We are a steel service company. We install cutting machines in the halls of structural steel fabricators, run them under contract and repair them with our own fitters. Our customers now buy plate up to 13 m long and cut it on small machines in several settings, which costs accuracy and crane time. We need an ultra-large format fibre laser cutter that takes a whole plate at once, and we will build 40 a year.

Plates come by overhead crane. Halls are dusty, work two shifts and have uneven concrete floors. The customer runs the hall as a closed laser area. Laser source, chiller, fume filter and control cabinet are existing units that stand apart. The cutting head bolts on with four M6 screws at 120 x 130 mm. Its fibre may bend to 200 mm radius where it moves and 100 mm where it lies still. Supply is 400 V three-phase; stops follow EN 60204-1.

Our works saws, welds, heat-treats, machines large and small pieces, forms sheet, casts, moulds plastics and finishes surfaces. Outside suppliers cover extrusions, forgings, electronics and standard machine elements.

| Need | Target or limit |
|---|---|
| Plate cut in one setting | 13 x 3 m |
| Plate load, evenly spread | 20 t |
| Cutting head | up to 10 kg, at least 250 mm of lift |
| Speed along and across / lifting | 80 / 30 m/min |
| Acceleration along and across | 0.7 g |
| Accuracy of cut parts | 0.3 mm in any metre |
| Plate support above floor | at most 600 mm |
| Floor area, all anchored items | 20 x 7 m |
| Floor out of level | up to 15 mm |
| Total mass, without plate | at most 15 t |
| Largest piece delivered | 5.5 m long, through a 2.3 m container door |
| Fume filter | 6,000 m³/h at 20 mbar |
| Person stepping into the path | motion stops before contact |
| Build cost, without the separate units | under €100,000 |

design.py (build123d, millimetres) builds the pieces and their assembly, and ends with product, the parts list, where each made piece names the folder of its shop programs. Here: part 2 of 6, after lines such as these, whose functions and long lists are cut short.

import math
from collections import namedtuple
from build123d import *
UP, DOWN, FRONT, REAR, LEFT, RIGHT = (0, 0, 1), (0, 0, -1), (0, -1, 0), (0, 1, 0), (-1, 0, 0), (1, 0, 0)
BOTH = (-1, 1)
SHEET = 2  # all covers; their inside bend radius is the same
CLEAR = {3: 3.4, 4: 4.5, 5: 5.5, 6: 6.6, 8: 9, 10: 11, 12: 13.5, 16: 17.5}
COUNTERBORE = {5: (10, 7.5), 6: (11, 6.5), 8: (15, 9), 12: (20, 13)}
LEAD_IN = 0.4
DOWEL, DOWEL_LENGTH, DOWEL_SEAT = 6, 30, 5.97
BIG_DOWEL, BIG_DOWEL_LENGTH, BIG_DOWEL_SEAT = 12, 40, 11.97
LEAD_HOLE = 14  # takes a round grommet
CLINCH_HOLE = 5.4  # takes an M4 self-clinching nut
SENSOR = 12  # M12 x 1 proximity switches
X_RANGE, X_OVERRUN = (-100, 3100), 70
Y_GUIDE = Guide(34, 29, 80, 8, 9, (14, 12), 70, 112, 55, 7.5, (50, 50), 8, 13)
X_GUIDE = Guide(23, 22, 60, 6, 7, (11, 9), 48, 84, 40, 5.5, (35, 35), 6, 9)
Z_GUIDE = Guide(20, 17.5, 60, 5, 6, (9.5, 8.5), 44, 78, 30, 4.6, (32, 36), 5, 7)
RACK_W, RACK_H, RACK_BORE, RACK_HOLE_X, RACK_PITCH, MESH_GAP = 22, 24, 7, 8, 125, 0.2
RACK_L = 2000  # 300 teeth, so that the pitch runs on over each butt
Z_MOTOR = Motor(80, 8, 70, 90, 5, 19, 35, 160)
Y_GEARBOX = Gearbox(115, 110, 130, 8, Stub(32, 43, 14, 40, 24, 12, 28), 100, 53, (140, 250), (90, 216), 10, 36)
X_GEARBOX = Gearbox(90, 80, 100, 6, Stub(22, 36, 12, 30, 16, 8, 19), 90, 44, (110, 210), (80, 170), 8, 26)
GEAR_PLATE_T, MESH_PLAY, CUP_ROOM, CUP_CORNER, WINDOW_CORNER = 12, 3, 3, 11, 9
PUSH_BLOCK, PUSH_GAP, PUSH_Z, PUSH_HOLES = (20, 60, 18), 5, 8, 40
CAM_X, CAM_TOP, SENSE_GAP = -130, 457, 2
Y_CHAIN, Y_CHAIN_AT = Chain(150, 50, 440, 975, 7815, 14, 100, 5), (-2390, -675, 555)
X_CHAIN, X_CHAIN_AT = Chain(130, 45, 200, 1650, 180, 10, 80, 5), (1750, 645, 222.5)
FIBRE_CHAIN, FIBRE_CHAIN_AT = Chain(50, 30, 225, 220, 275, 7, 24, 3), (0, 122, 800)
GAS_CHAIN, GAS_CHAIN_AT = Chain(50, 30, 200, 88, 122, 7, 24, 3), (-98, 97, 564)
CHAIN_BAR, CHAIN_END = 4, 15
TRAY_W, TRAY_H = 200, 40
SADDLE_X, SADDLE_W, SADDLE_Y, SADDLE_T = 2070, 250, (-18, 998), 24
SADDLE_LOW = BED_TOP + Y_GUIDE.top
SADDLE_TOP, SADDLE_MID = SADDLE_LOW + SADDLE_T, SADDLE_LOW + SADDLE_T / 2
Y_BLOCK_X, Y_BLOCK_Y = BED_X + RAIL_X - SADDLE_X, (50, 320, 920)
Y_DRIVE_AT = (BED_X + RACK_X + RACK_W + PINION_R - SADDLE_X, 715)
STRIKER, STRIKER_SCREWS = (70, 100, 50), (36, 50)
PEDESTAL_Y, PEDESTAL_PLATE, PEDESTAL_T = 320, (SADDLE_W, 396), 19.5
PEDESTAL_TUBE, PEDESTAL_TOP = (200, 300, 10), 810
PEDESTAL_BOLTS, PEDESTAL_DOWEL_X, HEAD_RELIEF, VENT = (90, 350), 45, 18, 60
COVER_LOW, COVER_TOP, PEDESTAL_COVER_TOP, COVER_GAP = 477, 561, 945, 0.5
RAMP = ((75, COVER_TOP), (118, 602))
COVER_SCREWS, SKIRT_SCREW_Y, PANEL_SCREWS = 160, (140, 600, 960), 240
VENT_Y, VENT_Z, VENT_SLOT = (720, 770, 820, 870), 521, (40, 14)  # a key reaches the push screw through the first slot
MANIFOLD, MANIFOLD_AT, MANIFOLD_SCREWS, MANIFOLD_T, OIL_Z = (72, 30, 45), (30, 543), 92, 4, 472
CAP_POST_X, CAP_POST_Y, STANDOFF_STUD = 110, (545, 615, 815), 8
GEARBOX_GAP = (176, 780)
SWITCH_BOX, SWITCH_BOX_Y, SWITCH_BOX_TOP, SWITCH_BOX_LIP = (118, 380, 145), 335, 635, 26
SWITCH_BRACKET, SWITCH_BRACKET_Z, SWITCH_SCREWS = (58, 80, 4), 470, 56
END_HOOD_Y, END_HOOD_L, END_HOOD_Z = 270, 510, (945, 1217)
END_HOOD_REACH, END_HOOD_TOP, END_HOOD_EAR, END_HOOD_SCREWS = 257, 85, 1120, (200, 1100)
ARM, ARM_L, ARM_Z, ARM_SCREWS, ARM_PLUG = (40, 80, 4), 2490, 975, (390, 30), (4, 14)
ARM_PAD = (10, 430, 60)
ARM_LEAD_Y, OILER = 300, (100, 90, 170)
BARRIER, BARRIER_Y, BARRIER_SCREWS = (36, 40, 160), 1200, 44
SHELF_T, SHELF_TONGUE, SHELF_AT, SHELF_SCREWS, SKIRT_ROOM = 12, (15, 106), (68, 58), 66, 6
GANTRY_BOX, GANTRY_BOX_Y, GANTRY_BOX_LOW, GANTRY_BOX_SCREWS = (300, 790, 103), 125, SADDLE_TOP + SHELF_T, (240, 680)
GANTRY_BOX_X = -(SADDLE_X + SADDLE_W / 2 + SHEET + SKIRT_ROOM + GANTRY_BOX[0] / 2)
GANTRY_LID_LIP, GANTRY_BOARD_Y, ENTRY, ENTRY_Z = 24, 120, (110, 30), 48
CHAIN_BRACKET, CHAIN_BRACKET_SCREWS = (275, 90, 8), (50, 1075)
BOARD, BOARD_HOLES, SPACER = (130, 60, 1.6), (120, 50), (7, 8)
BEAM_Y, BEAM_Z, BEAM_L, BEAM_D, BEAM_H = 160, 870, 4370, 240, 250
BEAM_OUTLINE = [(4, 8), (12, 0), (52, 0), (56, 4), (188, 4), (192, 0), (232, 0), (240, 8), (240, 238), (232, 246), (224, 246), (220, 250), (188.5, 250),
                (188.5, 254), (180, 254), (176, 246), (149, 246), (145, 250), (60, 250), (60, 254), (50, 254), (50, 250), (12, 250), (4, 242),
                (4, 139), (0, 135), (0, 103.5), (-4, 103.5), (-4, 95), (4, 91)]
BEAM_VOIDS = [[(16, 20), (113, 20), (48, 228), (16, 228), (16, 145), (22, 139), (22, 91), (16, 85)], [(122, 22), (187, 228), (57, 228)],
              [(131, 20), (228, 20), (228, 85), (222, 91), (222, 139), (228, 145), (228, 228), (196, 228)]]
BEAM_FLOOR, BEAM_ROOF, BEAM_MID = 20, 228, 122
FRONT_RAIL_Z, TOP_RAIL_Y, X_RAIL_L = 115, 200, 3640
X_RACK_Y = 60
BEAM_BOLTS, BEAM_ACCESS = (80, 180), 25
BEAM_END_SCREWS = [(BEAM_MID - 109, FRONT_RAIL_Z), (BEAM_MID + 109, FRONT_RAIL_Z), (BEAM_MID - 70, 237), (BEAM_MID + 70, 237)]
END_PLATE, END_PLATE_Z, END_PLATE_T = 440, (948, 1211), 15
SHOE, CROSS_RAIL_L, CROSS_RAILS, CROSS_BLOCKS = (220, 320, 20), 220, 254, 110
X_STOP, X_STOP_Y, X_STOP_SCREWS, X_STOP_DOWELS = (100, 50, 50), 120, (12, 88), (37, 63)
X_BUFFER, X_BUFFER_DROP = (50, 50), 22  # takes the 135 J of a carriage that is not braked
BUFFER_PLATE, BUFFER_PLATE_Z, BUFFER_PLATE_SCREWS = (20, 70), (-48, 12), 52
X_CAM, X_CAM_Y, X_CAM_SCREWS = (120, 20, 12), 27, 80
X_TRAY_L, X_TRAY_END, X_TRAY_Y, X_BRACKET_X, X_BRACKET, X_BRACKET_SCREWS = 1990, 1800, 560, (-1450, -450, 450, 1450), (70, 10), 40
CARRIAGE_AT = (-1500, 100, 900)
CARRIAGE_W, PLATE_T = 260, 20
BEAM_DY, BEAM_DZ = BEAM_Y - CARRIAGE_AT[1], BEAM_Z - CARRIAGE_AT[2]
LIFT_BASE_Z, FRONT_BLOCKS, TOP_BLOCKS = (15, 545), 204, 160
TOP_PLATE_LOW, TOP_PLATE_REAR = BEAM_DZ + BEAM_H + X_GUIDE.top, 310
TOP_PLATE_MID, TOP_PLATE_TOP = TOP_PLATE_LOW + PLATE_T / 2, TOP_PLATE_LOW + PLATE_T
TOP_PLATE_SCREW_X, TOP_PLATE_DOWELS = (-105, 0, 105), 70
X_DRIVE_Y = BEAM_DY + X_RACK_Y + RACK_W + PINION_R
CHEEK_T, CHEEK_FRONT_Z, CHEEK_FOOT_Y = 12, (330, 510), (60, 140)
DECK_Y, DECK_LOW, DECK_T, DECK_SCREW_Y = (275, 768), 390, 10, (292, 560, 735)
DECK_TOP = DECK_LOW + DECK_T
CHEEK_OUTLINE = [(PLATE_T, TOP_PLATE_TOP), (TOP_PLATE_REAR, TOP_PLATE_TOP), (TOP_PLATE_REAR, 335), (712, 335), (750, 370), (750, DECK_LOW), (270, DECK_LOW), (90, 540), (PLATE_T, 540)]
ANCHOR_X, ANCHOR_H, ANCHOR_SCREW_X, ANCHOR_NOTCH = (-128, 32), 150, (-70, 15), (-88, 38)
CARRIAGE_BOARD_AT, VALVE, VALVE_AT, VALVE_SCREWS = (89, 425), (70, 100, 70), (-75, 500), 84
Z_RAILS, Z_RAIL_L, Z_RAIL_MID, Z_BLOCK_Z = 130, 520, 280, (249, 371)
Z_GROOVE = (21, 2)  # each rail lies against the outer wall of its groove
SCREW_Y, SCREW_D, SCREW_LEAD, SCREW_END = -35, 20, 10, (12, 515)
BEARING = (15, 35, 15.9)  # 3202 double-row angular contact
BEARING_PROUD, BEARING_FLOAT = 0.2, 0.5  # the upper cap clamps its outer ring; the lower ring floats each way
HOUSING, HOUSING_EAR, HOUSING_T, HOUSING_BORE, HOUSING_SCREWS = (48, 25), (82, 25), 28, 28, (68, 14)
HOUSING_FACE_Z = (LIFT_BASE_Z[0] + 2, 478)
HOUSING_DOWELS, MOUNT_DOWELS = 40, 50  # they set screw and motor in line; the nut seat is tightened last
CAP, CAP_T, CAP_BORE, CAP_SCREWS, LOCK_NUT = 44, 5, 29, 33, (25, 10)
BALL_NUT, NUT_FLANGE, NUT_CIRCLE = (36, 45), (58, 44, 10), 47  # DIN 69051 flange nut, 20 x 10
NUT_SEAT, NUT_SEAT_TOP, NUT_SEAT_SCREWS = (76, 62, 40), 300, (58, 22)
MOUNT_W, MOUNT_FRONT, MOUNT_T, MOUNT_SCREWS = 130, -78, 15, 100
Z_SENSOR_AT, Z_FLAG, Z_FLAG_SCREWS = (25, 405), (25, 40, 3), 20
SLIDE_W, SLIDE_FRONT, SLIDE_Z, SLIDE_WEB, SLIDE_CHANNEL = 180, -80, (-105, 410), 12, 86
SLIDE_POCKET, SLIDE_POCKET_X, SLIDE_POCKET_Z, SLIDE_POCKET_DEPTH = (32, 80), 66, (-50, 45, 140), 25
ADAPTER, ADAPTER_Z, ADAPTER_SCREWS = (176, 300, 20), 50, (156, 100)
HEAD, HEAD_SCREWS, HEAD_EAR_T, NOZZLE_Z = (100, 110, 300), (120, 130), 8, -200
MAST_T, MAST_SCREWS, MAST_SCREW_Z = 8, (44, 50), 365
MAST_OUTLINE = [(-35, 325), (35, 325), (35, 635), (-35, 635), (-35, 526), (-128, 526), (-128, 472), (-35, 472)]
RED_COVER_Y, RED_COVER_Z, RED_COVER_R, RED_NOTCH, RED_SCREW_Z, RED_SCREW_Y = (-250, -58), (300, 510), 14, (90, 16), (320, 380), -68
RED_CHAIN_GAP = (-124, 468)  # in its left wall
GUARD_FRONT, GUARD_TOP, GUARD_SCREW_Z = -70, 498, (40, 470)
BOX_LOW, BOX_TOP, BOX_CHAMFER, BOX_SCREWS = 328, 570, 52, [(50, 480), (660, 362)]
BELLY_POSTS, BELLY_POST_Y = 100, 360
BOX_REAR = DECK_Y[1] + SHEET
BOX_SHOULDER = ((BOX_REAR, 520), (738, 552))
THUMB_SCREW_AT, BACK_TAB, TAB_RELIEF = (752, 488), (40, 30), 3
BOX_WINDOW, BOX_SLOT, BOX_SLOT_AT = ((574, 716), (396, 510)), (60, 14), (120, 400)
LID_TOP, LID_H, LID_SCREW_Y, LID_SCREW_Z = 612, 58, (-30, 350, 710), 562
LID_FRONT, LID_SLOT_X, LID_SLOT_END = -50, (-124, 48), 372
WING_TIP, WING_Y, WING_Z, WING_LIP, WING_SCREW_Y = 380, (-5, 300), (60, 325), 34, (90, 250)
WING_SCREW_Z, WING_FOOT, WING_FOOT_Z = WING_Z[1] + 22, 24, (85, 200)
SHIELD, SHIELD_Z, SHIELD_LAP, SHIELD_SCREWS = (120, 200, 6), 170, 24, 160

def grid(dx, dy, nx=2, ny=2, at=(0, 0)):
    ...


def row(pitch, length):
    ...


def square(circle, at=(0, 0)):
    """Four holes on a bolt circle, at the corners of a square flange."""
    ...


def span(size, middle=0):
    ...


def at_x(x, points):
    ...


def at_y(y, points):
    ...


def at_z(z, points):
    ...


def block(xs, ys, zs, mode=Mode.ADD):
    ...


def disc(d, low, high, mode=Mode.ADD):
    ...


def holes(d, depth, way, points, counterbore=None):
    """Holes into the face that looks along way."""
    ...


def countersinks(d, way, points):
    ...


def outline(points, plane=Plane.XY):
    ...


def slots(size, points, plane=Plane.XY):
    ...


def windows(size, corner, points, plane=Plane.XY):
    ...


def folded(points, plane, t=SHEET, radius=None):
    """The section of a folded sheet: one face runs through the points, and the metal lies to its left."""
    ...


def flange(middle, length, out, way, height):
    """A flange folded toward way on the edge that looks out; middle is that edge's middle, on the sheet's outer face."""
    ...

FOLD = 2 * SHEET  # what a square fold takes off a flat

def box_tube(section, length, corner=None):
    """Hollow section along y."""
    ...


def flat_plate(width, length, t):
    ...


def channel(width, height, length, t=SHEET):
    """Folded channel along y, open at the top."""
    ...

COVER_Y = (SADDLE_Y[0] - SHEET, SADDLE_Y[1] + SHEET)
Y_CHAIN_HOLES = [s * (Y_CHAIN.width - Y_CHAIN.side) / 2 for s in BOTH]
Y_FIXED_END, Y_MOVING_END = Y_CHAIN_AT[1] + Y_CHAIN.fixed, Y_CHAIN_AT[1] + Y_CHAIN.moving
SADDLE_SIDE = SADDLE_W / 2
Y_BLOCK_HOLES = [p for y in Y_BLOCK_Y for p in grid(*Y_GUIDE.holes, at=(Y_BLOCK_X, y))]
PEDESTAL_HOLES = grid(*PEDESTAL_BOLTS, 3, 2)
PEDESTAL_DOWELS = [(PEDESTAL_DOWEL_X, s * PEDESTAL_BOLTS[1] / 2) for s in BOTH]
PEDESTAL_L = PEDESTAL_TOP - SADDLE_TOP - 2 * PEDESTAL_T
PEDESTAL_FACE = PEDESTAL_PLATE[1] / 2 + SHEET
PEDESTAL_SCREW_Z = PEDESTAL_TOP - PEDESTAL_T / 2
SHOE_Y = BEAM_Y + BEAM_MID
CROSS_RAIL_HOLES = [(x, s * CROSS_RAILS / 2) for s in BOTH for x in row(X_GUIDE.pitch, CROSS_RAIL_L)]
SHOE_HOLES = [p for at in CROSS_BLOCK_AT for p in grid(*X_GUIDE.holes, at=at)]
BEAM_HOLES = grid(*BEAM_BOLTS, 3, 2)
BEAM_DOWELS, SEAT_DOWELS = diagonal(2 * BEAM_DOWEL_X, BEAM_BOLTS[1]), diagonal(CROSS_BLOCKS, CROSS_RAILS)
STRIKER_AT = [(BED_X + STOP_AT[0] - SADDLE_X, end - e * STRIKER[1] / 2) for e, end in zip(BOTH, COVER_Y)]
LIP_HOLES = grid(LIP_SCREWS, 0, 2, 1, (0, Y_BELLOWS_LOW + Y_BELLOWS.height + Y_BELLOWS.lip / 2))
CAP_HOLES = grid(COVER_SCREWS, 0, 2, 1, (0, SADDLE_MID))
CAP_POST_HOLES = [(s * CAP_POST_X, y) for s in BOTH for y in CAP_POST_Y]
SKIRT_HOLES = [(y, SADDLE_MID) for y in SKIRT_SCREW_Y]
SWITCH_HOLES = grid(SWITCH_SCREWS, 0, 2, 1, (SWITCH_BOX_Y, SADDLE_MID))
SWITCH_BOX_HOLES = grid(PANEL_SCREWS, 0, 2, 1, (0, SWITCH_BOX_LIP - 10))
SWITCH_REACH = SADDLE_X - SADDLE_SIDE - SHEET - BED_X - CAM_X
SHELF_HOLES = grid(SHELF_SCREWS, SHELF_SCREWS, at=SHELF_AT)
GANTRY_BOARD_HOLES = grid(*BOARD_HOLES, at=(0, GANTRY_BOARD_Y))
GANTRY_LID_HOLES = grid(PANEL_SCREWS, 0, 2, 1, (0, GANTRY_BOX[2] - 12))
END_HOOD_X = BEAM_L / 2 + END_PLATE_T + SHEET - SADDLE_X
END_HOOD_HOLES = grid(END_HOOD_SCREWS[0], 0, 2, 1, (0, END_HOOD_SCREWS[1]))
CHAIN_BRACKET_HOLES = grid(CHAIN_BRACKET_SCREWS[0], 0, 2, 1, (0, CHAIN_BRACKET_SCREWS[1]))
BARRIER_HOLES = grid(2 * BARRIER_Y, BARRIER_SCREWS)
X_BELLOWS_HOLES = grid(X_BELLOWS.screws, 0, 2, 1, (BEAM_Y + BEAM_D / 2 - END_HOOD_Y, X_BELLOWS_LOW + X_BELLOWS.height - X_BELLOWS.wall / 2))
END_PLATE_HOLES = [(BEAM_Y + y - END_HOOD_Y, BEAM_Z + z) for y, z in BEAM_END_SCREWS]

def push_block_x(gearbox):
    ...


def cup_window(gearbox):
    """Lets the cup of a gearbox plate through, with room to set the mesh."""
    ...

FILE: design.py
def make_saddle_plate():
    """Ground on both faces; turned over, it serves the other side."""
    top = SADDLE_T / 2
    with BuildPart() as plate:
        block(span(SADDLE_W), SADDLE_Y, span(SADDLE_T))
        extrude(windows(cup_window(Y_GEARBOX), WINDOW_CORNER, [Y_DRIVE_AT]), SADDLE_T, both=True, mode=Mode.SUBTRACT)
        holes(12, SADDLE_T, UP, at_z(top, [p for middle in STRIKER_AT for p in grid(*STRIKER_SCREWS, at=middle)]))
        holes(CLEAR[8], SADDLE_T, UP, at_z(top, Y_BLOCK_HOLES))
        holes(12, SADDLE_T, UP, [(x, PEDESTAL_Y + y, top) for x, y in PEDESTAL_HOLES])
        holes(DOWEL_SEAT, SADDLE_T, UP, [(x, PEDESTAL_Y + y, top) for x, y in PEDESTAL_DOWELS])
        holes(8, SADDLE_T, UP, at_z(top, SHELF_HOLES))
        block(*(span(size + 4, middle) for size, middle in zip(MANIFOLD, MANIFOLD_AT)), span(SADDLE_T), Mode.SUBTRACT)
        holes(5, SADDLE_T, UP, at_z(top, grid(MANIFOLD_SCREWS, 0, 2, 1, MANIFOLD_AT) + CAP_POST_HOLES))
        holes(Y_GEARBOX.slot_screw, SADDLE_T, UP, at_z(top, grid(*Y_GEARBOX.slots, at=Y_DRIVE_AT)))
        holes(8, SADDLE_T, UP, at_z(top, grid(0, PUSH_HOLES, 1, 2, (Y_DRIVE_AT[0] + push_block_x(Y_GEARBOX), Y_DRIVE_AT[1]))))
        for s, end in zip(BOTH, SADDLE_Y):
            holes(5, 14, (s, 0, 0), [(s * SADDLE_SIDE, y, 0) for y, _ in SKIRT_HOLES + SWITCH_HOLES])
            holes(5, 14, (0, s, 0), [(x, end, 0) for x, _ in CAP_HOLES])
    return plate.part


def make_striker():
    """Hangs under a saddle's end and meets the buffer, inside the bellows."""
    width, length, height = STRIKER
    with BuildPart() as striker:
        block(span(width), span(length), (-height, 0))
        holes(CLEAR[12], height, DOWN, at_z(-height, grid(*STRIKER_SCREWS)), COUNTERBORE[12])
    return striker.part


def make_pedestal_foot():
    with BuildPart() as plate:
        with BuildSketch():
            RectangleRounded(*PEDESTAL_PLATE, 5)
        extrude(amount=PEDESTAL_T)
        holes(CLEAR[12], PEDESTAL_T, UP, at_z(PEDESTAL_T, PEDESTAL_HOLES))
        holes(DOWEL, PEDESTAL_T, UP, at_z(PEDESTAL_T, PEDESTAL_DOWELS))
        holes(HEAD_RELIEF, 9, DOWN, at_z(0, grid(*Y_GUIDE.holes, at=(Y_BLOCK_X, 0))))
    return plate.part


def make_pedestal_tube():
    return box_tube(PEDESTAL_TUBE, PEDESTAL_L)


def make_pedestal_head():
    with BuildPart() as plate:
        with BuildSketch():
            RectangleRounded(*PEDESTAL_PLATE, 5)
        extrude(amount=-PEDESTAL_T)
        holes(VENT, PEDESTAL_T, UP, [(0, 0, 0)])
        holes(X_GUIDE.screw, PEDESTAL_T, UP, [(x, SHOE_Y - PEDESTAL_Y + y, 0) for x, y in CROSS_RAIL_HOLES])
        holes(BIG_DOWEL, PEDESTAL_T, UP, [(x, SHOE_Y - PEDESTAL_Y + y, 0) for x, y in SEAT_DOWELS])
        for s in BOTH:
            holes(5, 14, (0, s, 0), at_y(s * PEDESTAL_PLATE[1] / 2, grid(COVER_SCREWS, 0, 2, 1, (0, -PEDESTAL_T / 2))))
            holes(5, 14, (s, 0, 0), at_x(s * SADDLE_SIDE, grid(PANEL_SCREWS, 0, 2, 1, (0, -PEDESTAL_T / 2))))
    return plate.part


def gearbox_plate(gearbox):
    """The gearbox stands on z = 0, in a cup that sinks its bearings close to the rack."""
    slot, rim, room = CLEAR[gearbox.slot_screw], Plane.XY.offset(gearbox.drop), gearbox.flange + 2 * CUP_ROOM
    with BuildPart() as plate:
        with BuildSketch(rim):
            RectangleRounded(*gearbox.plate, 8)
            with Locations(*grid(*gearbox.slots)):
                SlotOverall(slot + 2 * MESH_PLAY, slot, mode=Mode.SUBTRACT)
        extrude(amount=-GEAR_PLATE_T)
        block(span(gearbox.plate[0]), span(gearbox.plate[0]), (-GEAR_PLATE_T, gearbox.drop))
        extrude(windows((room, room), CUP_CORNER, [(0, 0)]), gearbox.drop, mode=Mode.SUBTRACT)
        holes(gearbox.pilot, GEAR_PLATE_T, UP, [(0, 0, 0)])
        holes(CLEAR[gearbox.screw], GEAR_PLATE_T, UP, at_z(0, square(gearbox.circle)))
        countersinks(gearbox.pilot + 2 * LEAD_IN, UP, [(0, 0, 0)])
    return plate.part


def make_y_gearbox_plate():
    return gearbox_plate(Y_GEARBOX)


def make_x_gearbox_plate():
    return gearbox_plate(X_GEARBOX)


def make_push_block():
    width, length, height = PUSH_BLOCK
    with BuildPart() as push:
        block(span(width), span(length), (0, height))
        holes(CLEAR[8], height, UP, at_z(height, grid(0, PUSH_HOLES, 1, 2)))
        holes(8, width, RIGHT, [(width / 2, 0, PUSH_Z)])
    return push.part


def skirt(screws):
    front, rear = COVER_Y
    with BuildPart() as sheet:
        extrude(outline([(front, COVER_LOW), (rear, COVER_LOW), (rear, COVER_TOP), (RAMP[1][0], COVER_TOP), RAMP[1], RAMP[0], (front, COVER_TOP)], Plane.YZ), SHEET / 2, both=True)
        holes(CLEAR[5], SHEET, RIGHT, at_x(SHEET / 2, screws))
    return sheet.part


def make_inner_skirt():
    return skirt(SKIRT_HOLES + SWITCH_HOLES)


def make_right_skirt():
    with BuildPart() as sheet:
        add(skirt(SKIRT_HOLES))
        extrude(slots(VENT_SLOT, [(y, VENT_Z) for y in VENT_Y], Plane.YZ), SHEET, both=True, mode=Mode.SUBTRACT)
    return sheet.part


def make_left_skirt():
    with BuildPart() as sheet:
        add(make_right_skirt())
        block(span(SHEET), span(SHELF_TONGUE[1] + 2, SHELF_AT[1]), (COVER_LOW, GANTRY_BOX_LOW + 1), Mode.SUBTRACT)
    return sheet.part


def make_front_saddle_cap():
    with BuildPart() as cap:
        extrude(folded([RAMP[1], RAMP[0], (COVER_Y[0], COVER_TOP), (COVER_Y[0], SADDLE_LOW + COVER_GAP)], Plane.YZ), SADDLE_SIDE - COVER_GAP, both=True)
        holes(CLEAR[5], SHEET, FRONT, at_y(COVER_Y[0], CAP_HOLES))
        holes(CLINCH_HOLE, SHEET, FRONT, at_y(COVER_Y[0], LIP_HOLES))
    return cap.part


def make_rear_saddle_cap():
    front = PEDESTAL_Y + PEDESTAL_FACE + COVER_GAP
    with BuildPart() as cap:
        extrude(folded([(COVER_Y[1], SADDLE_LOW + COVER_GAP), (COVER_Y[1], COVER_TOP), (front, COVER_TOP)], Plane.YZ), SADDLE_SIDE - COVER_GAP, both=True)
        block(span(GEARBOX_GAP[0]), (front, GEARBOX_GAP[1]), (COVER_LOW, COVER_TOP), Mode.SUBTRACT)
        holes(CLEAR[5], SHEET, UP, at_z(COVER_TOP, CAP_POST_HOLES))
        holes(CLEAR[5], SHEET, REAR, at_y(COVER_Y[1], CAP_HOLES))
        holes(CLINCH_HOLE, SHEET, REAR, at_y(COVER_Y[1], LIP_HOLES))
    return cap.part


def make_pedestal_cover():
    outside, low = SADDLE_SIDE + SHEET, COVER_TOP + COVER_GAP
    with BuildPart() as cover:
        path = [(-SADDLE_SIDE + COVER_GAP, -PEDESTAL_FACE), (outside, -PEDESTAL_FACE), (outside, PEDESTAL_FACE), (-SADDLE_SIDE + COVER_GAP, PEDESTAL_FACE)]
        extrude(folded(path, Plane.XY.offset(low)), PEDESTAL_COVER_TOP - low, dir=UP)
        holes(CLEAR[5], 2 * PEDESTAL_FACE, FRONT, at_y(-PEDESTAL_FACE, grid(COVER_SCREWS, 0, 2, 1, (0, PEDESTAL_SCREW_Z))))
    return cover.part


def make_pedestal_panel():
    with BuildPart() as panel:
        block(span(SHEET), span(2 * PEDESTAL_FACE, PEDESTAL_Y), (COVER_TOP + COVER_GAP, PEDESTAL_COVER_TOP))
        block(span(SHEET), span(BEAM_D + 6, BEAM_Y + BEAM_D / 2), (BEAM_Z - 3, PEDESTAL_COVER_TOP), Mode.SUBTRACT)
        holes(CLEAR[5], SHEET, RIGHT, at_x(SHEET / 2, grid(PANEL_SCREWS, 0, 2, 1, (PEDESTAL_Y, PEDESTAL_SCREW_Z))))
        holes(CLINCH_HOLE, SHEET, RIGHT, [(SHEET / 2, SWITCH_BOX_Y + y, SWITCH_BOX_TOP + z) for y, z in SWITCH_BOX_HOLES])
    return panel.part


def make_switch_box():
    depth, length, height = SWITCH_BOX
    with BuildPart() as box:
        block((FOLD - depth, -FOLD), span(length - 2 * FOLD), (-SHEET, 0))
        flange((FOLD - depth, 0, 0), length - 2 * FOLD, LEFT, DOWN, height)
        flange((-FOLD, 0, -SHEET), length - 2 * FOLD, RIGHT, UP, SWITCH_BOX_LIP + SHEET)
        for s in BOTH:
            flange((-depth / 2, s * (length / 2 - FOLD), 0), depth - 2 * FOLD, (0, s, 0), DOWN, height)
        holes(CLEAR[4], SHEET, RIGHT, at_x(0, SWITCH_BOX_HOLES))
    return box.part


def make_switch_bracket():
    reach, length, t = SWITCH_BRACKET
    with BuildPart() as bracket:
        extrude(folded([(-reach, SWITCH_BRACKET_Z), (0, SWITCH_BRACKET_Z), (0, SADDLE_TOP)], Plane.XZ, t), length / 2, both=True)
        holes(CLEAR[5], t, RIGHT, at_x(0, grid(SWITCH_SCREWS, 0, 2, 1, (0, SADDLE_MID))))
        holes(SENSOR, t, DOWN, [(-SWITCH_REACH, 0, SWITCH_BRACKET_Z)])
    return bracket.part


def make_right_end_hood():
    low, top = END_HOOD_Z
    with BuildPart() as hood:
        block((-SHEET, 0), span(END_HOOD_L - 2 * FOLD), (low, top - FOLD))
        for s in BOTH:
            flange((0, s * (END_HOOD_L / 2 - FOLD), (low + top - FOLD) / 2), top - FOLD - low, (0, s, 0), LEFT, END_HOOD_REACH)
        extrude(outline([(-END_HOOD_TOP, top - FOLD), (-END_HOOD_REACH, top - FOLD), (-END_HOOD_REACH, END_HOOD_EAR)], Plane.XZ), END_HOOD_L, both=True, mode=Mode.SUBTRACT)
        flange((0, 0, top - FOLD), END_HOOD_L - 2 * FOLD, UP, LEFT, END_HOOD_TOP)
        holes(CLEAR[6], SHEET, RIGHT, at_x(0, END_HOOD_HOLES + grid(*ARM_SCREWS, at=(0, ARM_Z))))
    return hood.part


def make_left_end_hood():
    with BuildPart() as hood:
        add(make_right_end_hood())
        holes(CLEAR[6], SHEET, RIGHT, at_x(0, CHAIN_BRACKET_HOLES))
    return hood.part


def make_barrier_arm():
    inside, wall = -ARM[0] / 2, ARM[2]
    with BuildPart() as arm:
        add(box_tube(ARM, ARM_L))
        holes(4, wall, LEFT, at_x(inside, BARRIER_HOLES))
        holes(LEAD_HOLE, wall, LEFT, [(inside, y, 0) for y in (-BARRIER_Y, ARM_LEAD_Y, BARRIER_Y)])
    return arm.part


def make_arm_pad():
    with BuildPart() as pad:
        Box(*ARM_PAD)
        holes(6, ARM_PAD[0], RIGHT, at_x(ARM_PAD[0] / 2, grid(*ARM_SCREWS)))
    return pad.part


def make_box_shelf():
    """Its tongue is screwed onto the left saddle."""
    saddle = -SADDLE_X - GANTRY_BOX_X
    with BuildPart() as shelf:
        add(flat_plate(GANTRY_BOX[0] - 2 * FOLD, GANTRY_BOX[1] - 2 * FOLD, SHELF_T))
        block((0, saddle - SHELF_TONGUE[0]), span(SHELF_TONGUE[1], SHELF_AT[1] - GANTRY_BOX_Y), (0, SHELF_T))
        holes(CLEAR[8], SHELF_T, DOWN, [(saddle - x, y - GANTRY_BOX_Y, 0) for x, y in SHELF_HOLES])
        holes(6, SHELF_T, DOWN, at_z(0, grid(*GANTRY_BOX_SCREWS)))
        holes(3, SHELF_T, DOWN, at_z(0, GANTRY_BOARD_HOLES))
    return shelf.part


def make_gantry_box():
    width, length, height = GANTRY_BOX
    with BuildPart() as box:
        block(span(width - 2 * FOLD), span(length - 2 * FOLD), (0, SHEET))
        for s in BOTH:
            flange((s * (width / 2 - FOLD), 0, 0), length - 2 * FOLD, (s, 0, 0), UP, height - SHEET)
            flange((0, s * (length / 2 - FOLD), 0), width - 2 * FOLD, (0, s, 0), UP, height - SHEET)
        holes(CLEAR[6], SHEET, UP, at_z(SHEET, grid(*GANTRY_BOX_SCREWS)))
        holes(CLINCH_HOLE, length, FRONT, at_y(-length / 2, GANTRY_LID_HOLES))
        holes(CLEAR[4], SHEET, UP, at_z(SHEET, GANTRY_BOARD_HOLES))
        extrude(slots(ENTRY, [(0, ENTRY_Z)], Plane.XZ), length, dir=REAR, mode=Mode.SUBTRACT)
    return box.part


def make_gantry_box_lid():
    width, length, height = GANTRY_BOX
    side, end = width / 2 + COVER_GAP - SHEET, length / 2 - SHEET
    with BuildPart() as lid:
        block((-side, side), (-end, end), (height, height + SHEET))
        for s in BOTH:
            flange((0, s * end, height + SHEET), 2 * side, (0, s, 0), DOWN, GANTRY_LID_LIP)
            flange((s * side, 0, height + SHEET), 2 * end, (s, 0, 0), DOWN, GANTRY_LID_LIP)
        holes(CLEAR[4], length + 2 * SHEET, FRONT, at_y(-length / 2 - SHEET, GANTRY_LID_HOLES))
    return lid.part


def make_chain_bracket():
    (reach, length, t), low = CHAIN_BRACKET, Y_CHAIN_AT[2] + Y_CHAIN.radius + Y_CHAIN.height / 2
    with BuildPart() as bracket:
        extrude(folded([(-reach, low), (0, low), (0, CHAIN_BRACKET_SCREWS[1] + 15)], Plane.XZ, t, 1.5 * t), length / 2, both=True)
        holes(CLEAR[6], t, RIGHT, at_x(0, CHAIN_BRACKET_HOLES))
        holes(5, t, DOWN, [(Y_CHAIN_AT[0] + SADDLE_X + END_HOOD_X + x, Y_MOVING_END - CHAIN_END - END_HOOD_Y, low) for x in Y_CHAIN_HOLES])
    return bracket.part


def make_junction_board():
    """Its lamps are for fault-finding, with the lid off."""
    with BuildPart() as board:
        block(span(BOARD[0]), span(BOARD[1]), (0, BOARD[2]))
        holes(3.2, BOARD[2], UP, at_z(BOARD[2], grid(*BOARD_HOLES)))
    return board.part


# Beam

X_RAIL_HOLES = row(X_GUIDE.pitch, X_RAIL_L)
X_RACK_HOLES = [(x, X_RACK_Y + RACK_HOLE_X) for x in row(RACK_PITCH, 2 * RACK_L)]
X_END = CARRIAGE_AT[0] + X_RANGE[1]
X_STOP_X = X_END + CARRIAGE_W / 2 + BUFFER_PLATE[0] + X_BUFFER[1]
X_STOP_HOLES, X_STOP_DOWEL_HOLES = ([(s * (X_STOP_X + x), X_STOP_Y) for s in BOTH for x in xs] for xs in (X_STOP_SCREWS, X_STOP_DOWELS))
X_CAM_X = X_END + X_CAM[0] / 2 - X_OVERRUN
X_CAM_HOLES = [p for s in BOTH for p in grid(X_CAM_SCREWS, 0, 2, 1, (s * X_CAM_X, X_CAM_Y))]
X_BRACKET_HOLES = [p for x in X_BRACKET_X for p in grid(X_BRACKET_SCREWS, 0, 2, 1, (x, FRONT_RAIL_Z))]
BEAM_BOLT_HOLES, BEAM_DOWEL_HOLES = ([(s * SADDLE_X + x, BEAM_MID + y) for s in BOTH for x, y in points] for points in (BEAM_HOLES, BEAM_DOWELS))
X_TRAY_FLOOR = X_CHAIN_AT[2] - X_CHAIN.radius - X_CHAIN.height / 2 - BEAM_DZ
X_TRAY_X = span(X_TRAY_L, X_TRAY_END - X_TRAY_L)
X_CHAIN_HOLES = [X_CHAIN_AT[1] + s * (X_CHAIN.width - X_CHAIN.side) / 2 for s in BOTH]
X_FIXED_END, X_MOVING_END = CARRIAGE_AT[0] + X_CHAIN_AT[0] - X_CHAIN.fixed, X_CHAIN_AT[0] - X_CHAIN.moving


def make_beam():
    with BuildPart() as beam:
        with BuildSketch(Plane.YZ):
            Polygon(*BEAM_OUTLINE, align=None)
            for void in BEAM_VOIDS:
                Polygon(*void, align=None, mode=Mode.SUBTRACT)
        extrude(amount=BEAM_L / 2, both=True)
        holes(X_GUIDE.screw, 17, FRONT, [(x, 0, FRONT_RAIL_Z) for x in X_RAIL_HOLES])
        holes(X_GUIDE.screw, 17, UP, at_z(BEAM_H, [(x, TOP_RAIL_Y) for x in X_RAIL_HOLES] + X_RACK_HOLES))
        holes(10, BEAM_H - BEAM_ROOF, UP, at_z(BEAM_H, X_STOP_HOLES))
        holes(BIG_DOWEL_SEAT, BEAM_H - BEAM_ROOF, UP, at_z(BEAM_H, X_STOP_DOWEL_HOLES))
        holes(5, 13, UP, at_z(BEAM_H, X_CAM_HOLES))
        holes(6, 15, REAR, at_y(BEAM_D, X_BRACKET_HOLES))
        holes(CLEAR[10], BEAM_FLOOR, DOWN, at_z(0, BEAM_BOLT_HOLES))
        holes(BIG_DOWEL, BEAM_FLOOR, DOWN, at_z(0, BEAM_DOWEL_HOLES))
        holes(BEAM_ACCESS, BEAM_H - BEAM_ROOF, UP, at_z(BEAM_H, BEAM_BOLT_HOLES))
        for s in BOTH:
            holes(8, 22, (s, 0, 0), at_x(s * BEAM_L / 2, BEAM_END_SCREWS))
    return beam.part


def make_beam_shoe():
    with BuildPart() as shoe:
        with BuildSketch():
            RectangleRounded(*SHOE[:2], 6)
        extrude(amount=-SHOE[2])
        holes(CLEAR[6], SHOE[2], UP, at_z(0, SHOE_HOLES), COUNTERBORE[6])
        holes(10, SHOE[2], UP, at_z(0, BEAM_HOLES))
        holes(BIG_DOWEL_SEAT, SHOE[2], UP, at_z(0, BEAM_DOWELS))
        holes(BIG_DOWEL, SHOE[2], UP, at_z(0, SEAT_DOWELS))
    return shoe.part


def make_seat_bar():
    """Stands in for a cross guide under the beam's fixed end."""
    with BuildPart() as bar:
        block(span(CROSS_RAIL_L), span(X_GUIDE.block_w + 4), (0, X_GUIDE.top))
        holes(CLEAR[6], X_GUIDE.top, UP, [(x, 0, X_GUIDE.top) for x in row(X_GUIDE.pitch, CROSS_RAIL_L)], (X_GUIDE.sink[0], X_GUIDE.top - X_GUIDE.height + X_GUIDE.sink[1]))
        holes(X_GUIDE.tap, 14, UP, at_z(X_GUIDE.top, [p for s in BOTH for p in grid(*X_GUIDE.holes, at=(s * CROSS_BLOCKS / 2, 0))]))
        holes(BIG_DOWEL_SEAT, X_GUIDE.top, UP, [(CROSS_BLOCKS / 2, 0, X_GUIDE.top)])
    return bar.part


def make_right_end_plate():
    with BuildPart() as plate:
        block((0, END_PLATE_T), span(END_PLATE), END_PLATE_Z)
        for size, points in ((8, END_PLATE_HOLES), (6, X_BELLOWS_HOLES)):
            holes(CLEAR[size], END_PLATE_T, RIGHT, at_x(END_PLATE_T, points))
            countersinks(2.24 * size, RIGHT, at_x(END_PLATE_T, points))  # ISO 10642
        holes(6, END_PLATE_T, RIGHT, at_x(END_PLATE_T, END_HOOD_HOLES + CHAIN_BRACKET_HOLES))
        holes(CLEAR[6], END_PLATE_T, RIGHT, at_x(END_PLATE_T, grid(*ARM_SCREWS, at=(0, ARM_Z))))
    return plate.part


def make_left_end_plate():
    with BuildPart() as plate:
        mirror(make_right_end_plate(), Plane.YZ)
    return plate.part


def make_x_stop():
    length, width, height = X_STOP
    with BuildPart() as stop:
        block((0, length), span(width), (0, height))
        holes(CLEAR[10], height, UP, [(x, 0, height) for x in X_STOP_SCREWS])
        holes(BIG_DOWEL, 24, DOWN, [(x, 0, 0) for x in X_STOP_DOWELS])
    return stop.part


def make_x_cam():
    with BuildPart() as cam:
        add(flat_plate(*X_CAM))
        holes(CLEAR[5], X_CAM[2], UP, at_z(X_CAM[2], grid(X_CAM_SCREWS, 0, 2, 1)))
        countersinks(2.24 * 5, UP, at_z(X_CAM[2], grid(X_CAM_SCREWS, 0, 2, 1)))  # ISO 10642
    return cam.part


def make_tray_bracket():
    (width, t), low = X_BRACKET, X_TRAY_FLOOR - SHEET - X_BRACKET[1]
    with BuildPart() as bracket:
        extrude(folded([(0, FRONT_RAIL_Z + 18), (0, low), (X_TRAY_Y + TRAY_W / 2 - BEAM_D, low)], Plane.YZ, t, 1.6 * t), width / 2, both=True)
        holes(CLEAR[6], t, FRONT, at_y(0, grid(X_BRACKET_SCREWS, 0, 2, 1, (0, FRONT_RAIL_Z))))
    return bracket.part


def make_left_beam_tray():
    return channel(TRAY_W, TRAY_H, X_TRAY_L)


def make_right_beam_tray():
    with BuildPart() as tray:
        add(channel(TRAY_W, TRAY_H, X_TRAY_L))
        holes(CLEAR[5], SHEET, UP, [(X_TRAY_Y + BEAM_DY - y, X_FIXED_END + CHAIN_END - X_TRAY_X[1], SHEET) for y in X_CHAIN_HOLES])
    return tray.part


# Carriage

CARRIAGE_SIDE = CARRIAGE_W / 2
CHEEK_X = CARRIAGE_SIDE - CHEEK_T / 2
FRONT_BLOCK_AT = grid(FRONT_BLOCKS, 0, 2, 1, (0, BEAM_DZ + FRONT_RAIL_Z))
TOP_BLOCK_AT = grid(TOP_BLOCKS, 0, 2, 1, (0, BEAM_DY + TOP_RAIL_Y))
FRONT_BLOCK_HOLES = [p for at in FRONT_BLOCK_AT for p in grid(*X_GUIDE.holes, at=at)]
TOP_BLOCK_HOLES = [p for at in TOP_BLOCK_AT for p in grid(*X_GUIDE.holes, at=at)]

TOP_PLATE_HOLES = [(x, TOP_PLATE_MID) for x in TOP_PLATE_SCREW_X]
TOP_DOWEL_HOLES = grid(TOP_PLATE_DOWELS, 0, 2, 1, (0, TOP_PLATE_MID))
CHEEK_FRONT_HOLES = [(s * CHEEK_X, z) for s in BOTH for z in CHEEK_FRONT_Z]
CHEEK_FOOT_HOLES = [(s * CHEEK_X, y) for s in BOTH for y in CHEEK_FOOT_Y]
DECK_HOLES = [(s * CHEEK_X, y) for s in BOTH for y in DECK_SCREW_Y]
Z_RAIL_HOLES = [(s * Z_RAILS / 2, Z_RAIL_MID + z) for s in BOTH for z in row(Z_GUIDE.pitch, Z_RAIL_L)]
Z_GROOVE_X = span(Z_RAILS + Z_GUIDE.width - Z_GROOVE[0])
Z_BLOCK_AT = [(s * Z_RAILS / 2, z) for s in BOTH for z in Z_BLOCK_Z]
Z_BLOCK_HOLES = [p for at in Z_BLOCK_AT for p in grid(*Z_GUIDE.holes, at=at)]
HOUSING_Z = [z - s * HOUSING_T / 2 for s, z in zip(BOTH, HOUSING_FACE_Z)]
HOUSING_HOLES = [p for z in HOUSING_Z for p in grid(*HOUSING_SCREWS, at=(0, z))]
HOUSING_DOWEL_HOLES = [(x, z) for z in HOUSING_Z for x in span(HOUSING_DOWELS)]
BUFFER_PLATE_HOLES = grid(BUFFER_PLATE_SCREWS, 0, 2, 1)
NUT_SEAT_HOLES = grid(*NUT_SEAT_SCREWS, at=(0, NUT_SEAT_TOP - NUT_SEAT[2] / 2))
BALL_NUT_HOLES = square(NUT_CIRCLE) + grid(NUT_CIRCLE, 0, 2, 1)
MOUNT_HOLES, MOUNT_DOWEL_HOLES = (grid(pitch, 0, 2, 1, (0, PLATE_T / 2)) for pitch in (MOUNT_SCREWS, MOUNT_DOWELS))
ADAPTER_HOLES = grid(*ADAPTER_SCREWS, 2, 3, (0, ADAPTER_Z))
HEAD_HOLES = grid(*HEAD_SCREWS, at=(0, ADAPTER_Z))
MAST_HOLES = grid(*MAST_SCREWS, at=(0, MAST_SCREW_Z))
RED_HOLES = [(RED_SCREW_Y, z) for z in RED_SCREW_Z]
GUARD_HOLES = [(PLATE_T / 2, z) for z in GUARD_SCREW_Z]
WING_FOOT_HOLES = [(PLATE_T / 2, z) for z in WING_FOOT_Z]
WING_HOLES = [(y, WING_SCREW_Z) for y in WING_SCREW_Y]
SHIELD_HOLES = grid(0, SHIELD_SCREWS, 1, 2, (WING_TIP - SHIELD_LAP / 2, SHIELD_Z))
LID_HOLES = [(y, LID_SCREW_Z) for y in LID_SCREW_Y]
BACK_HOLES = grid(COVER_SCREWS, 0, 2, 1, (0, DECK_LOW + DECK_T / 2))
BELLY_HOLES = grid(BELLY_POSTS, 0, 2, 1, (0, BELLY_POST_Y))
X_SENSOR_AT = (0, BEAM_DY + X_CAM_Y)
NUT_SEAT_BACK = SLIDE_FRONT + SLIDE_WEB + NUT_SEAT[1]
Z_SENSOR_Y, Z_FLAG_HOLES = NUT_SEAT_BACK + Z_FLAG[2] + SENSE_GAP, grid(0, Z_FLAG_SCREWS, 1, 2)
LIFT_CHAINS = ((FIBRE_CHAIN, FIBRE_CHAIN_AT), (GAS_CHAIN, GAS_CHAIN_AT))
ANCHOR_Y = (GAS_CHAIN_AT[1] + GAS_CHAIN.radius + GAS_CHAIN.height / 2, FIBRE_CHAIN_AT[1] + FIBRE_CHAIN.radius - FIBRE_CHAIN.height / 2)
ANCHOR_BAR_HOLES = [(x, sum(ANCHOR_Y) / 2) for x in ANCHOR_SCREW_X]
VALVE_HOLES = grid(0, VALVE_SCREWS, 1, 2, VALVE_AT)


def lift_chain_holes(end):
    return [(x + s * (c.width - c.side) / 2, z - getattr(c, end) + CHAIN_END) for c, (x, _, z) in LIFT_CHAINS for s in BOTH]


def make_lift_base():
    with BuildPart() as base:
        block(span(CARRIAGE_W), (0, PLATE_T), LIFT_BASE_Z)
        for x in Z_GROOVE_X:
            block(span(Z_GROOVE[0], x), (0, Z_GROOVE[1]), LIFT_BASE_Z, Mode.SUBTRACT)
        holes(CLEAR[6], PLATE_T, FRONT, at_y(0, FRONT_BLOCK_HOLES), COUNTERBORE[6])
        holes(CLEAR[8], PLATE_T, FRONT, at_y(0, TOP_PLATE_HOLES), COUNTERBORE[8])
        holes(CLEAR[6], PLATE_T, FRONT, at_y(0, CHEEK_FRONT_HOLES))
        holes(DOWEL_SEAT, PLATE_T, FRONT, at_y(0, TOP_DOWEL_HOLES + HOUSING_DOWEL_HOLES))
        holes(Z_GUIDE.screw, 14, FRONT, at_y(Z_GROOVE[1], Z_RAIL_HOLES))
        holes(6, 15, FRONT, at_y(0, HOUSING_HOLES))
        holes(SENSOR, PLATE_T, FRONT, at_y(0, [Z_SENSOR_AT]))
        holes(8, 22, UP, at_z(LIFT_BASE_Z[1], MOUNT_HOLES))
        holes(DOWEL_SEAT, 18, UP, at_z(LIFT_BASE_Z[1], MOUNT_DOWEL_HOLES))
        for s in BOTH:
            holes(4, 12, (s, 0, 0), at_x(s * CARRIAGE_SIDE, GUARD_HOLES + WING_FOOT_HOLES))
    return base.part


def make_top_plate():
    with BuildPart() as plate:
        block(span(CARRIAGE_W), (PLATE_T, TOP_PLATE_REAR), (-PLATE_T, 0))
        extrude(windows(cup_window(X_GEARBOX)[::-1], WINDOW_CORNER, [(0, X_DRIVE_Y)]), -PLATE_T, mode=Mode.SUBTRACT)
        holes(CLEAR[6], PLATE_T, UP, at_z(0, TOP_BLOCK_HOLES), COUNTERBORE[6])
        holes(CLEAR[6], PLATE_T, UP, at_z(0, CHEEK_FOOT_HOLES))
        holes(X_GEARBOX.slot_screw, PLATE_T, UP, at_z(0, grid(*X_GEARBOX.slots[::-1], at=(0, X_DRIVE_Y))))
        holes(8, PLATE_T, UP, at_z(0, grid(PUSH_HOLES, 0, 2, 1, (0, X_DRIVE_Y + push_block_x(X_GEARBOX)))))
        holes(SENSOR, PLATE_T, UP, at_z(0, [X_SENSOR_AT]))
        holes(8, 21, FRONT, [(x, PLATE_T, -PLATE_T / 2) for x, _ in TOP_PLATE_HOLES])
        holes(DOWEL, 14, FRONT, [(x, PLATE_T, -PLATE_T / 2) for x, _ in TOP_DOWEL_HOLES])
        for s in BOTH:
            holes(8, 21, (s, 0, 0), [(s * CARRIAGE_SIDE, BEAM_DY + X_STOP_Y + y, -PLATE_T / 2) for y, _ in BUFFER_PLATE_HOLES])
    return plate.part


def make_cheek():
    with BuildPart() as cheek:
        with BuildSketch(Plane.YZ) as side:
            Polygon(*CHEEK_OUTLINE, align=None)
            fillet([side.vertices().sort_by_distance((*CHEEK_OUTLINE[i], 0))[0] for i in (2, 6)], 10)
        extrude(amount=CHEEK_T / 2, both=True)
        holes(6, 15, FRONT, [(0, PLATE_T, z) for z in CHEEK_FRONT_Z])
        holes(6, 15, DOWN, [(0, y, TOP_PLATE_TOP) for y in CHEEK_FOOT_Y])
        holes(5, 14, UP, [(0, y, DECK_LOW) for y in DECK_SCREW_Y])
        holes(5, CHEEK_T, RIGHT, at_x(CHEEK_T / 2, BOX_SCREWS + WING_HOLES))
    return cheek.part


def make_deck():
    with BuildPart() as deck:
        block(span(CARRIAGE_W - 2 * COVER_GAP), DECK_Y, (-DECK_T, 0))
        holes(CLEAR[5], DECK_T, UP, at_z(0, DECK_HOLES))
        holes(5, DECK_T, UP, at_z(0, [(X_MOVING_END + CHAIN_END, y) for y in X_CHAIN_HOLES] + VALVE_HOLES + BELLY_HOLES))
        holes(CLEAR[6], DECK_T, UP, at_z(0, ANCHOR_BAR_HOLES))
        holes(3, DECK_T, UP, at_z(0, grid(*BOARD_HOLES[::-1], at=CARRIAGE_BOARD_AT)))
        holes(4, 12, REAR, [(x, DECK_Y[1], -DECK_T / 2) for x, _ in BACK_HOLES])
    return deck.part


def make_chain_anchor():
    with BuildPart() as bar:
        block(ANCHOR_X, ANCHOR_Y, (0, ANCHOR_H))
        block((ANCHOR_X[0], ANCHOR_NOTCH[0]), ANCHOR_Y, (0, ANCHOR_NOTCH[1]), Mode.SUBTRACT)
        holes(6, 15, DOWN, at_z(0, ANCHOR_BAR_HOLES))
        holes(3, ANCHOR_Y[1] - ANCHOR_Y[0], FRONT, [(x, ANCHOR_Y[0], z - DECK_TOP) for x, z in lift_chain_holes("fixed")])
    return bar.part


def make_buffer_plate():
    t, width = BUFFER_PLATE
    with BuildPart() as plate:
        block((0, t), span(width), BUFFER_PLATE_Z)
        holes(CLEAR[8], t, RIGHT, at_x(t, BUFFER_PLATE_HOLES))
        holes(10, t, RIGHT, [(t, 0, -X_BUFFER_DROP)])
    return plate.part


def bearing_housing(over, under):
    """The bearing goes in from z = 0, with this much room over and under its outer ring; the foot lies toward +y."""
    (width, nose), (ears, ear_t), foot, middle = HOUSING, HOUSING_EAR, -SCREW_Y, (0, -over - HOUSING_T / 2)
    half = [(width / 2, -nose), (width / 2, foot - ear_t), (ears / 2, foot - ear_t), (ears / 2, foot)]
    with BuildPart() as housing:
        with BuildSketch() as section:
            Polygon(*half, *[(-x, y) for x, y in half[::-1]], align=None)
            fillet([v for v in section.vertices() if abs(v.X) < ears / 2 - 1], 5)
        extrude(amount=-over - HOUSING_T)
        holes(HOUSING_BORE, over + HOUSING_T, UP, [(0, 0, 0)], (BEARING[1], over + BEARING[2] + under))
        countersinks(BEARING[1] + 2 * LEAD_IN, UP, [(0, 0, 0)])
        holes(4, 12, UP, at_z(0, grid(CAP_SCREWS, CAP_SCREWS)))
        holes(CLEAR[6], ear_t, REAR, at_y(foot, grid(*HOUSING_SCREWS, at=middle)))
        holes(DOWEL, 14, REAR, at_y(foot, grid(HOUSING_DOWELS, 0, 2, 1, middle)))
    return housing.part


def make_bearing_housing():
    return bearing_housing(-BEARING_PROUD, 0)


def make_floating_housing():
    return bearing_housing(BEARING_FLOAT, BEARING_FLOAT)


def make_bearing_cap():
    with BuildPart() as cap:
        with BuildSketch():
            RectangleRounded(CAP, CAP, 4)
            Circle(CAP_BORE / 2, mode=Mode.SUBTRACT)
        extrude(amount=CAP_T)
        holes(CLEAR[4], CAP_T, UP, at_z(CAP_T, grid(CAP_SCREWS, CAP_SCREWS)))
    return cap.part


def make_nut_seat():
    (width, depth, height), front = NUT_SEAT, SLIDE_FRONT + SLIDE_WEB - SCREW_Y
    with BuildPart() as seat:
        block(span(width), (front, front + depth), (-height, 0))
        holes(BALL_NUT[0], height, UP, [(0, 0, 0)])
        countersinks(BALL_NUT[0] + 2 * LEAD_IN, UP, [(0, 0, 0)])
        holes(6, 15, UP, at_z(0, BALL_NUT_HOLES))
        holes(6, 18, FRONT, at_y(front, grid(*NUT_SEAT_SCREWS, at=(0, -height / 2))))
        holes(3, 10, REAR, [(Z_SENSOR_AT[0], front + depth, z - height / 2) for _, z in Z_FLAG_HOLES])
    return seat.part


def make_z_flag():
    """Steel for the home switch to see."""
    with BuildPart() as flag:
        add(flat_plate(*Z_FLAG))
        holes(CLEAR[3], Z_FLAG[2], UP, at_z(Z_FLAG[2], Z_FLAG_HOLES))
        countersinks(2.24 * 3, UP, at_z(Z_FLAG[2], Z_FLAG_HOLES))  # ISO 10642
    return flag.part


def make_motor_mount():
    with BuildPart() as mount:
        with BuildSketch():
            with Locations((0, (MOUNT_FRONT + PLATE_T) / 2)):
                RectangleRounded(MOUNT_W, PLATE_T - MOUNT_FRONT, 6)
        extrude(amount=-MOUNT_T)
        holes(Z_MOTOR.pilot, MOUNT_T, UP, [(0, SCREW_Y, 0)])
        countersinks(Z_MOTOR.pilot + 2 * LEAD_IN, UP, [(0, SCREW_Y, 0)])
        holes(Z_MOTOR.screw, MOUNT_T, UP, at_z(0, square(Z_MOTOR.circle, (0, SCREW_Y))))
        holes(CLEAR[8], MOUNT_T, UP, at_z(0, MOUNT_HOLES))
        holes(DOWEL, MOUNT_T, UP, at_z(0, MOUNT_DOWEL_HOLES))
    return mount.part


def make_slide():
    rear = Z_GROOVE[1] - Z_GUIDE.top
    with BuildPart() as slide:
        block(span(SLIDE_W), (SLIDE_FRONT, rear), SLIDE_Z)
        block(span(SLIDE_CHANNEL), (SLIDE_FRONT + SLIDE_WEB, rear), SLIDE_Z, Mode.SUBTRACT)
        with BuildSketch(Plane.XZ.offset(-rear)):
            with Locations(*[(s * SLIDE_POCKET_X, z) for s in BOTH for z in SLIDE_POCKET_Z]):
                RectangleRounded(*SLIDE_POCKET, 9)
        extrude(amount=SLIDE_POCKET_DEPTH, mode=Mode.SUBTRACT)
        holes(CLEAR[5], rear - SLIDE_FRONT, FRONT, at_y(SLIDE_FRONT, Z_BLOCK_HOLES), COUNTERBORE[5])
        holes(CLEAR[6], SLIDE_WEB, FRONT, at_y(SLIDE_FRONT, NUT_SEAT_HOLES))
        holes(8, 20, FRONT, at_y(SLIDE_FRONT, ADAPTER_HOLES))
        holes(5, SLIDE_WEB, FRONT, at_y(SLIDE_FRONT, MAST_HOLES))
        for s in BOTH:
            holes(4, 12, (s, 0, 0), at_x(s * SLIDE_W / 2, RED_HOLES))
    return slide.part


def make_head_adapter():
    width, height, t = ADAPTER
    with BuildPart() as adapter:
        with BuildSketch(Plane.XZ):
            with Locations((0, ADAPTER_Z)):
                RectangleRounded(width, height, 6)
        extrude(amount=t)
        holes(CLEAR[8], t, FRONT, at_y(-t, ADAPTER_HOLES))
        holes(6, t, FRONT, at_y(-t, HEAD_HOLES))
    return adapter.part


def make_chain_mast():
    with BuildPart() as mast:
        extrude(outline(MAST_OUTLINE, Plane.XZ), MAST_T, dir=FRONT)
        holes(CLEAR[5], MAST_T, REAR, at_y(0, MAST_HOLES))
        holes(3, MAST_T, REAR, at_y(0, lift_chain_holes("moving")))
    return mast.part


def make_red_cover():
    side, (front, rear), (low, top) = SLIDE_W / 2 + SHEET, RED_COVER_Y, RED_COVER_Z
    half, rise = RED_NOTCH[0] / 2, RED_NOTCH[1]
    with BuildPart() as cover:
        path = [(-side, rear), (-side, front + RED_COVER_R), (RED_COVER_R - side, front), (side - RED_COVER_R, front), (side, front + RED_COVER_R), (side, rear)]
        extrude(folded(path, Plane.XY.offset(low)), top - low, dir=UP)
        extrude(outline([(-half, low), (half, low), (half - rise, low + rise), (rise - half, low + rise)], Plane.XZ), -front, dir=FRONT, mode=Mode.SUBTRACT)
        block((-side, 0), (RED_CHAIN_GAP[0], rear), (RED_CHAIN_GAP[1], top), Mode.SUBTRACT)
        holes(CLEAR[4], 2 * side, RIGHT, at_x(side, RED_HOLES))
    return cover.part


def make_lift_guard():
    with BuildPart() as guard:
        block(span(SHEET), (GUARD_FRONT, PLATE_T - 1), (LIFT_BASE_Z[0], GUARD_TOP))
        holes(CLEAR[4], SHEET, RIGHT, at_x(SHEET / 2, GUARD_HOLES + WING_FOOT_HOLES))
    return guard.part


def make_left_box_side():
    step = GUARD_TOP + 1
    with BuildPart() as side:
        points = [(PLATE_T, BOX_LOW), (BOX_REAR - BOX_CHAMFER, BOX_LOW), (BOX_REAR, BOX_LOW + BOX_CHAMFER), *BOX_SHOULDER, (BOX_SHOULDER[1][0], BOX_TOP),
                  (GUARD_FRONT, BOX_TOP), (GUARD_FRONT, step), (PLATE_T, step)]
        extrude(outline(points, Plane.YZ), SHEET / 2, both=True)
        extrude(slots(BOX_SLOT, [BOX_SLOT_AT], Plane.YZ), SHEET, both=True, mode=Mode.SUBTRACT)
        holes(CLEAR[5], SHEET, RIGHT, at_x(SHEET / 2, BOX_SCREWS + WING_HOLES))
        holes(CLINCH_HOLE, SHEET, RIGHT, at_x(SHEET / 2, LID_HOLES))
        holes(CLEAR[4], SHEET, RIGHT, at_x(SHEET / 2, [THUMB_SCREW_AT]))
    return side.part


def make_right_box_side():
    with BuildPart() as side:
        add(make_left_box_side())
        block(span(SHEET), *BOX_WINDOW, Mode.SUBTRACT)
    return side.part


def make_box_back():
    (length, reach), root, z = BACK_TAB, CARRIAGE_SIDE - FOLD, THUMB_SCREW_AT[1]
    with BuildPart() as back:
        path = [(TOP_PLATE_REAR + 15, BOX_LOW), (BOX_REAR - BOX_CHAMFER, BOX_LOW), (BOX_REAR, BOX_LOW + BOX_CHAMFER), *BOX_SHOULDER]
        extrude(folded(path, Plane.YZ), CARRIAGE_SIDE - COVER_GAP, both=True)
        for s in BOTH:
            block((s * root, s * CARRIAGE_SIDE), (DECK_Y[1], BOX_REAR), span(length + 2 * TAB_RELIEF, z), Mode.SUBTRACT)
            flange((s * root, BOX_REAR, z), length, (s, 0, 0), FRONT, reach)
        holes(CLINCH_HOLE, CARRIAGE_W, RIGHT, at_x(CARRIAGE_SIDE, [THUMB_SCREW_AT]))
        holes(CLEAR[5], SHEET, DOWN, at_z(BOX_LOW, BELLY_HOLES))
        holes(CLEAR[4], SHEET, REAR, at_y(BOX_REAR, BACK_HOLES))
    return back.part


def make_red_lid():
    side, rear = CARRIAGE_SIDE + 2 * SHEET - FOLD, BOX_SHOULDER[1][0] + COVER_GAP + SHEET - FOLD
    with BuildPart() as lid:
        block((-side, side), (LID_FRONT, rear), (-SHEET, 0))
        flange((0, rear, 0), 2 * side, REAR, DOWN, LID_H)
        for s in BOTH:
            flange((s * side, (LID_FRONT + rear) / 2, 0), rear - LID_FRONT, (s, 0, 0), DOWN, LID_H)
        block(LID_SLOT_X, (LID_FRONT, LID_SLOT_END), (-SHEET, 0), Mode.SUBTRACT)
        holes(CLEAR[4], 2 * (side + FOLD), RIGHT, [(side + FOLD, y, z - LID_TOP) for y, z in LID_HOLES])
    return lid.part


def make_right_wing():
    """The bellows pack runs in under it."""
    root, (front, rear), (low, top) = CARRIAGE_SIDE + SHEET, WING_Y, WING_Z
    with BuildPart() as wing:
        block((root + FOLD, WING_TIP), (front + FOLD, rear), (top - SHEET, top))
        flange(((root + FOLD + WING_TIP) / 2, front + FOLD, top), WING_TIP - root - FOLD, FRONT, DOWN, top - low)
        flange((root + FOLD, (front + FOLD + rear) / 2, top - SHEET), rear - front - FOLD, LEFT, UP, WING_LIP)
        flange((root + FOLD, front, (low + WING_FOOT_Z[1] + 20) / 2), WING_FOOT_Z[1] + 20 - low, LEFT, REAR, WING_FOOT)
        holes(CLEAR[4], SHEET, LEFT, at_x(root, WING_FOOT_HOLES))
        holes(CLEAR[5], SHEET, LEFT, at_x(root, WING_HOLES))
        holes(CLEAR[4], SHEET, FRONT, at_y(front, SHIELD_HOLES))
    return wing.part


def make_spark_shield():
    with BuildPart() as shield:
        block((-SHIELD_LAP, SHIELD[0] - SHIELD_LAP), span(SHIELD[2]), span(SHIELD[1]))
        holes(4, SHIELD[2], FRONT, at_y(-SHIELD[2] / 2, grid(0, SHIELD_SCREWS, 1, 2, (-SHIELD_LAP / 2, 0))))
    return shield.part


def make_left_wing():
    with BuildPart() as wing:
        mirror(make_right_wing(), Plane.YZ)
    return wing.part


# Standard parts

def make_screw(standard, d, length):
    across = {3: 5.5, 4: 7, 5: 8.5, 6: 10, 8: 13, 10: 16, 12: 18, 16: 24, 24: 36}[d]
    top = {"ISO4762": d, "ISO7380": 0.55 * d, "ISO4017": 0.625 * d}.get(standard, 0)
    with BuildPart() as screw:
        disc(d, -length, 0)
        if standard == "ISO4762":
            disc(across, 0, top)
        elif standard == "ISO7380":
            Cone({4: 3.8, 5: 4.75, 6: 5.25}[d], 0.45 * d, top, align=(Align.CENTER, Align.CENTER, Align.MIN))
        elif standard == "ISO10642":
            Cone(d / 2, 1.12 * d, 0.62 * d, align=(Align.CENTER, Align.CENTER, Align.MAX))
        with BuildSketch(Plane.XY.offset(top)):
            RegularPolygon({"ISO4017": across / 2, "ISO4762": 0.4 * d}.get(standard, 0.28 * d), 6, major_radius=False)
        if standard == "ISO4017":
            extrude(amount=-top)
        else:
            extrude(amount=-0.4 * d, mode=Mode.SUBTRACT)
    return screw.part


def make_nut(d, across, height):
    with BuildPart() as nut:
        with BuildSketch():
            RegularPolygon(across / 2, 6, major_radius=False)
            Circle(d / 2, mode=Mode.SUBTRACT)
        extrude(amount=height)
    return nut.part


def make_ring(bore, outside, height):
    with BuildPart() as ring:
        disc(outside, 0, height)
        disc(bore, 0, height, Mode.SUBTRACT)
    return ring.part


def make_clinch_nut():
    """It stands on the sheet's back; the knurl and undercut that the sheet flows into are left off."""
    with BuildPart() as nut:
        disc(7.9, 0, 2)
        disc(CLINCH_HOLE, -1.4, 0)
        disc(4, -1.4, 2, Mode.SUBTRACT)
    return nut.part


def make_standoff(length):
    with BuildPart() as post:
        with BuildSketch():
            RegularPolygon(4, 6, major_radius=False)
        extrude(amount=length)
        disc(5, -STANDOFF_STUD, 0)
        holes(5, 10, UP, [(0, 0, length)])
    return post.part


def make_dowel(d, length):
    with BuildPart() as pin:
        disc(d, 0, length)
        chamfer(pin.edges().filter_by(GeomType.CIRCLE), d / 10)
    return pin.part
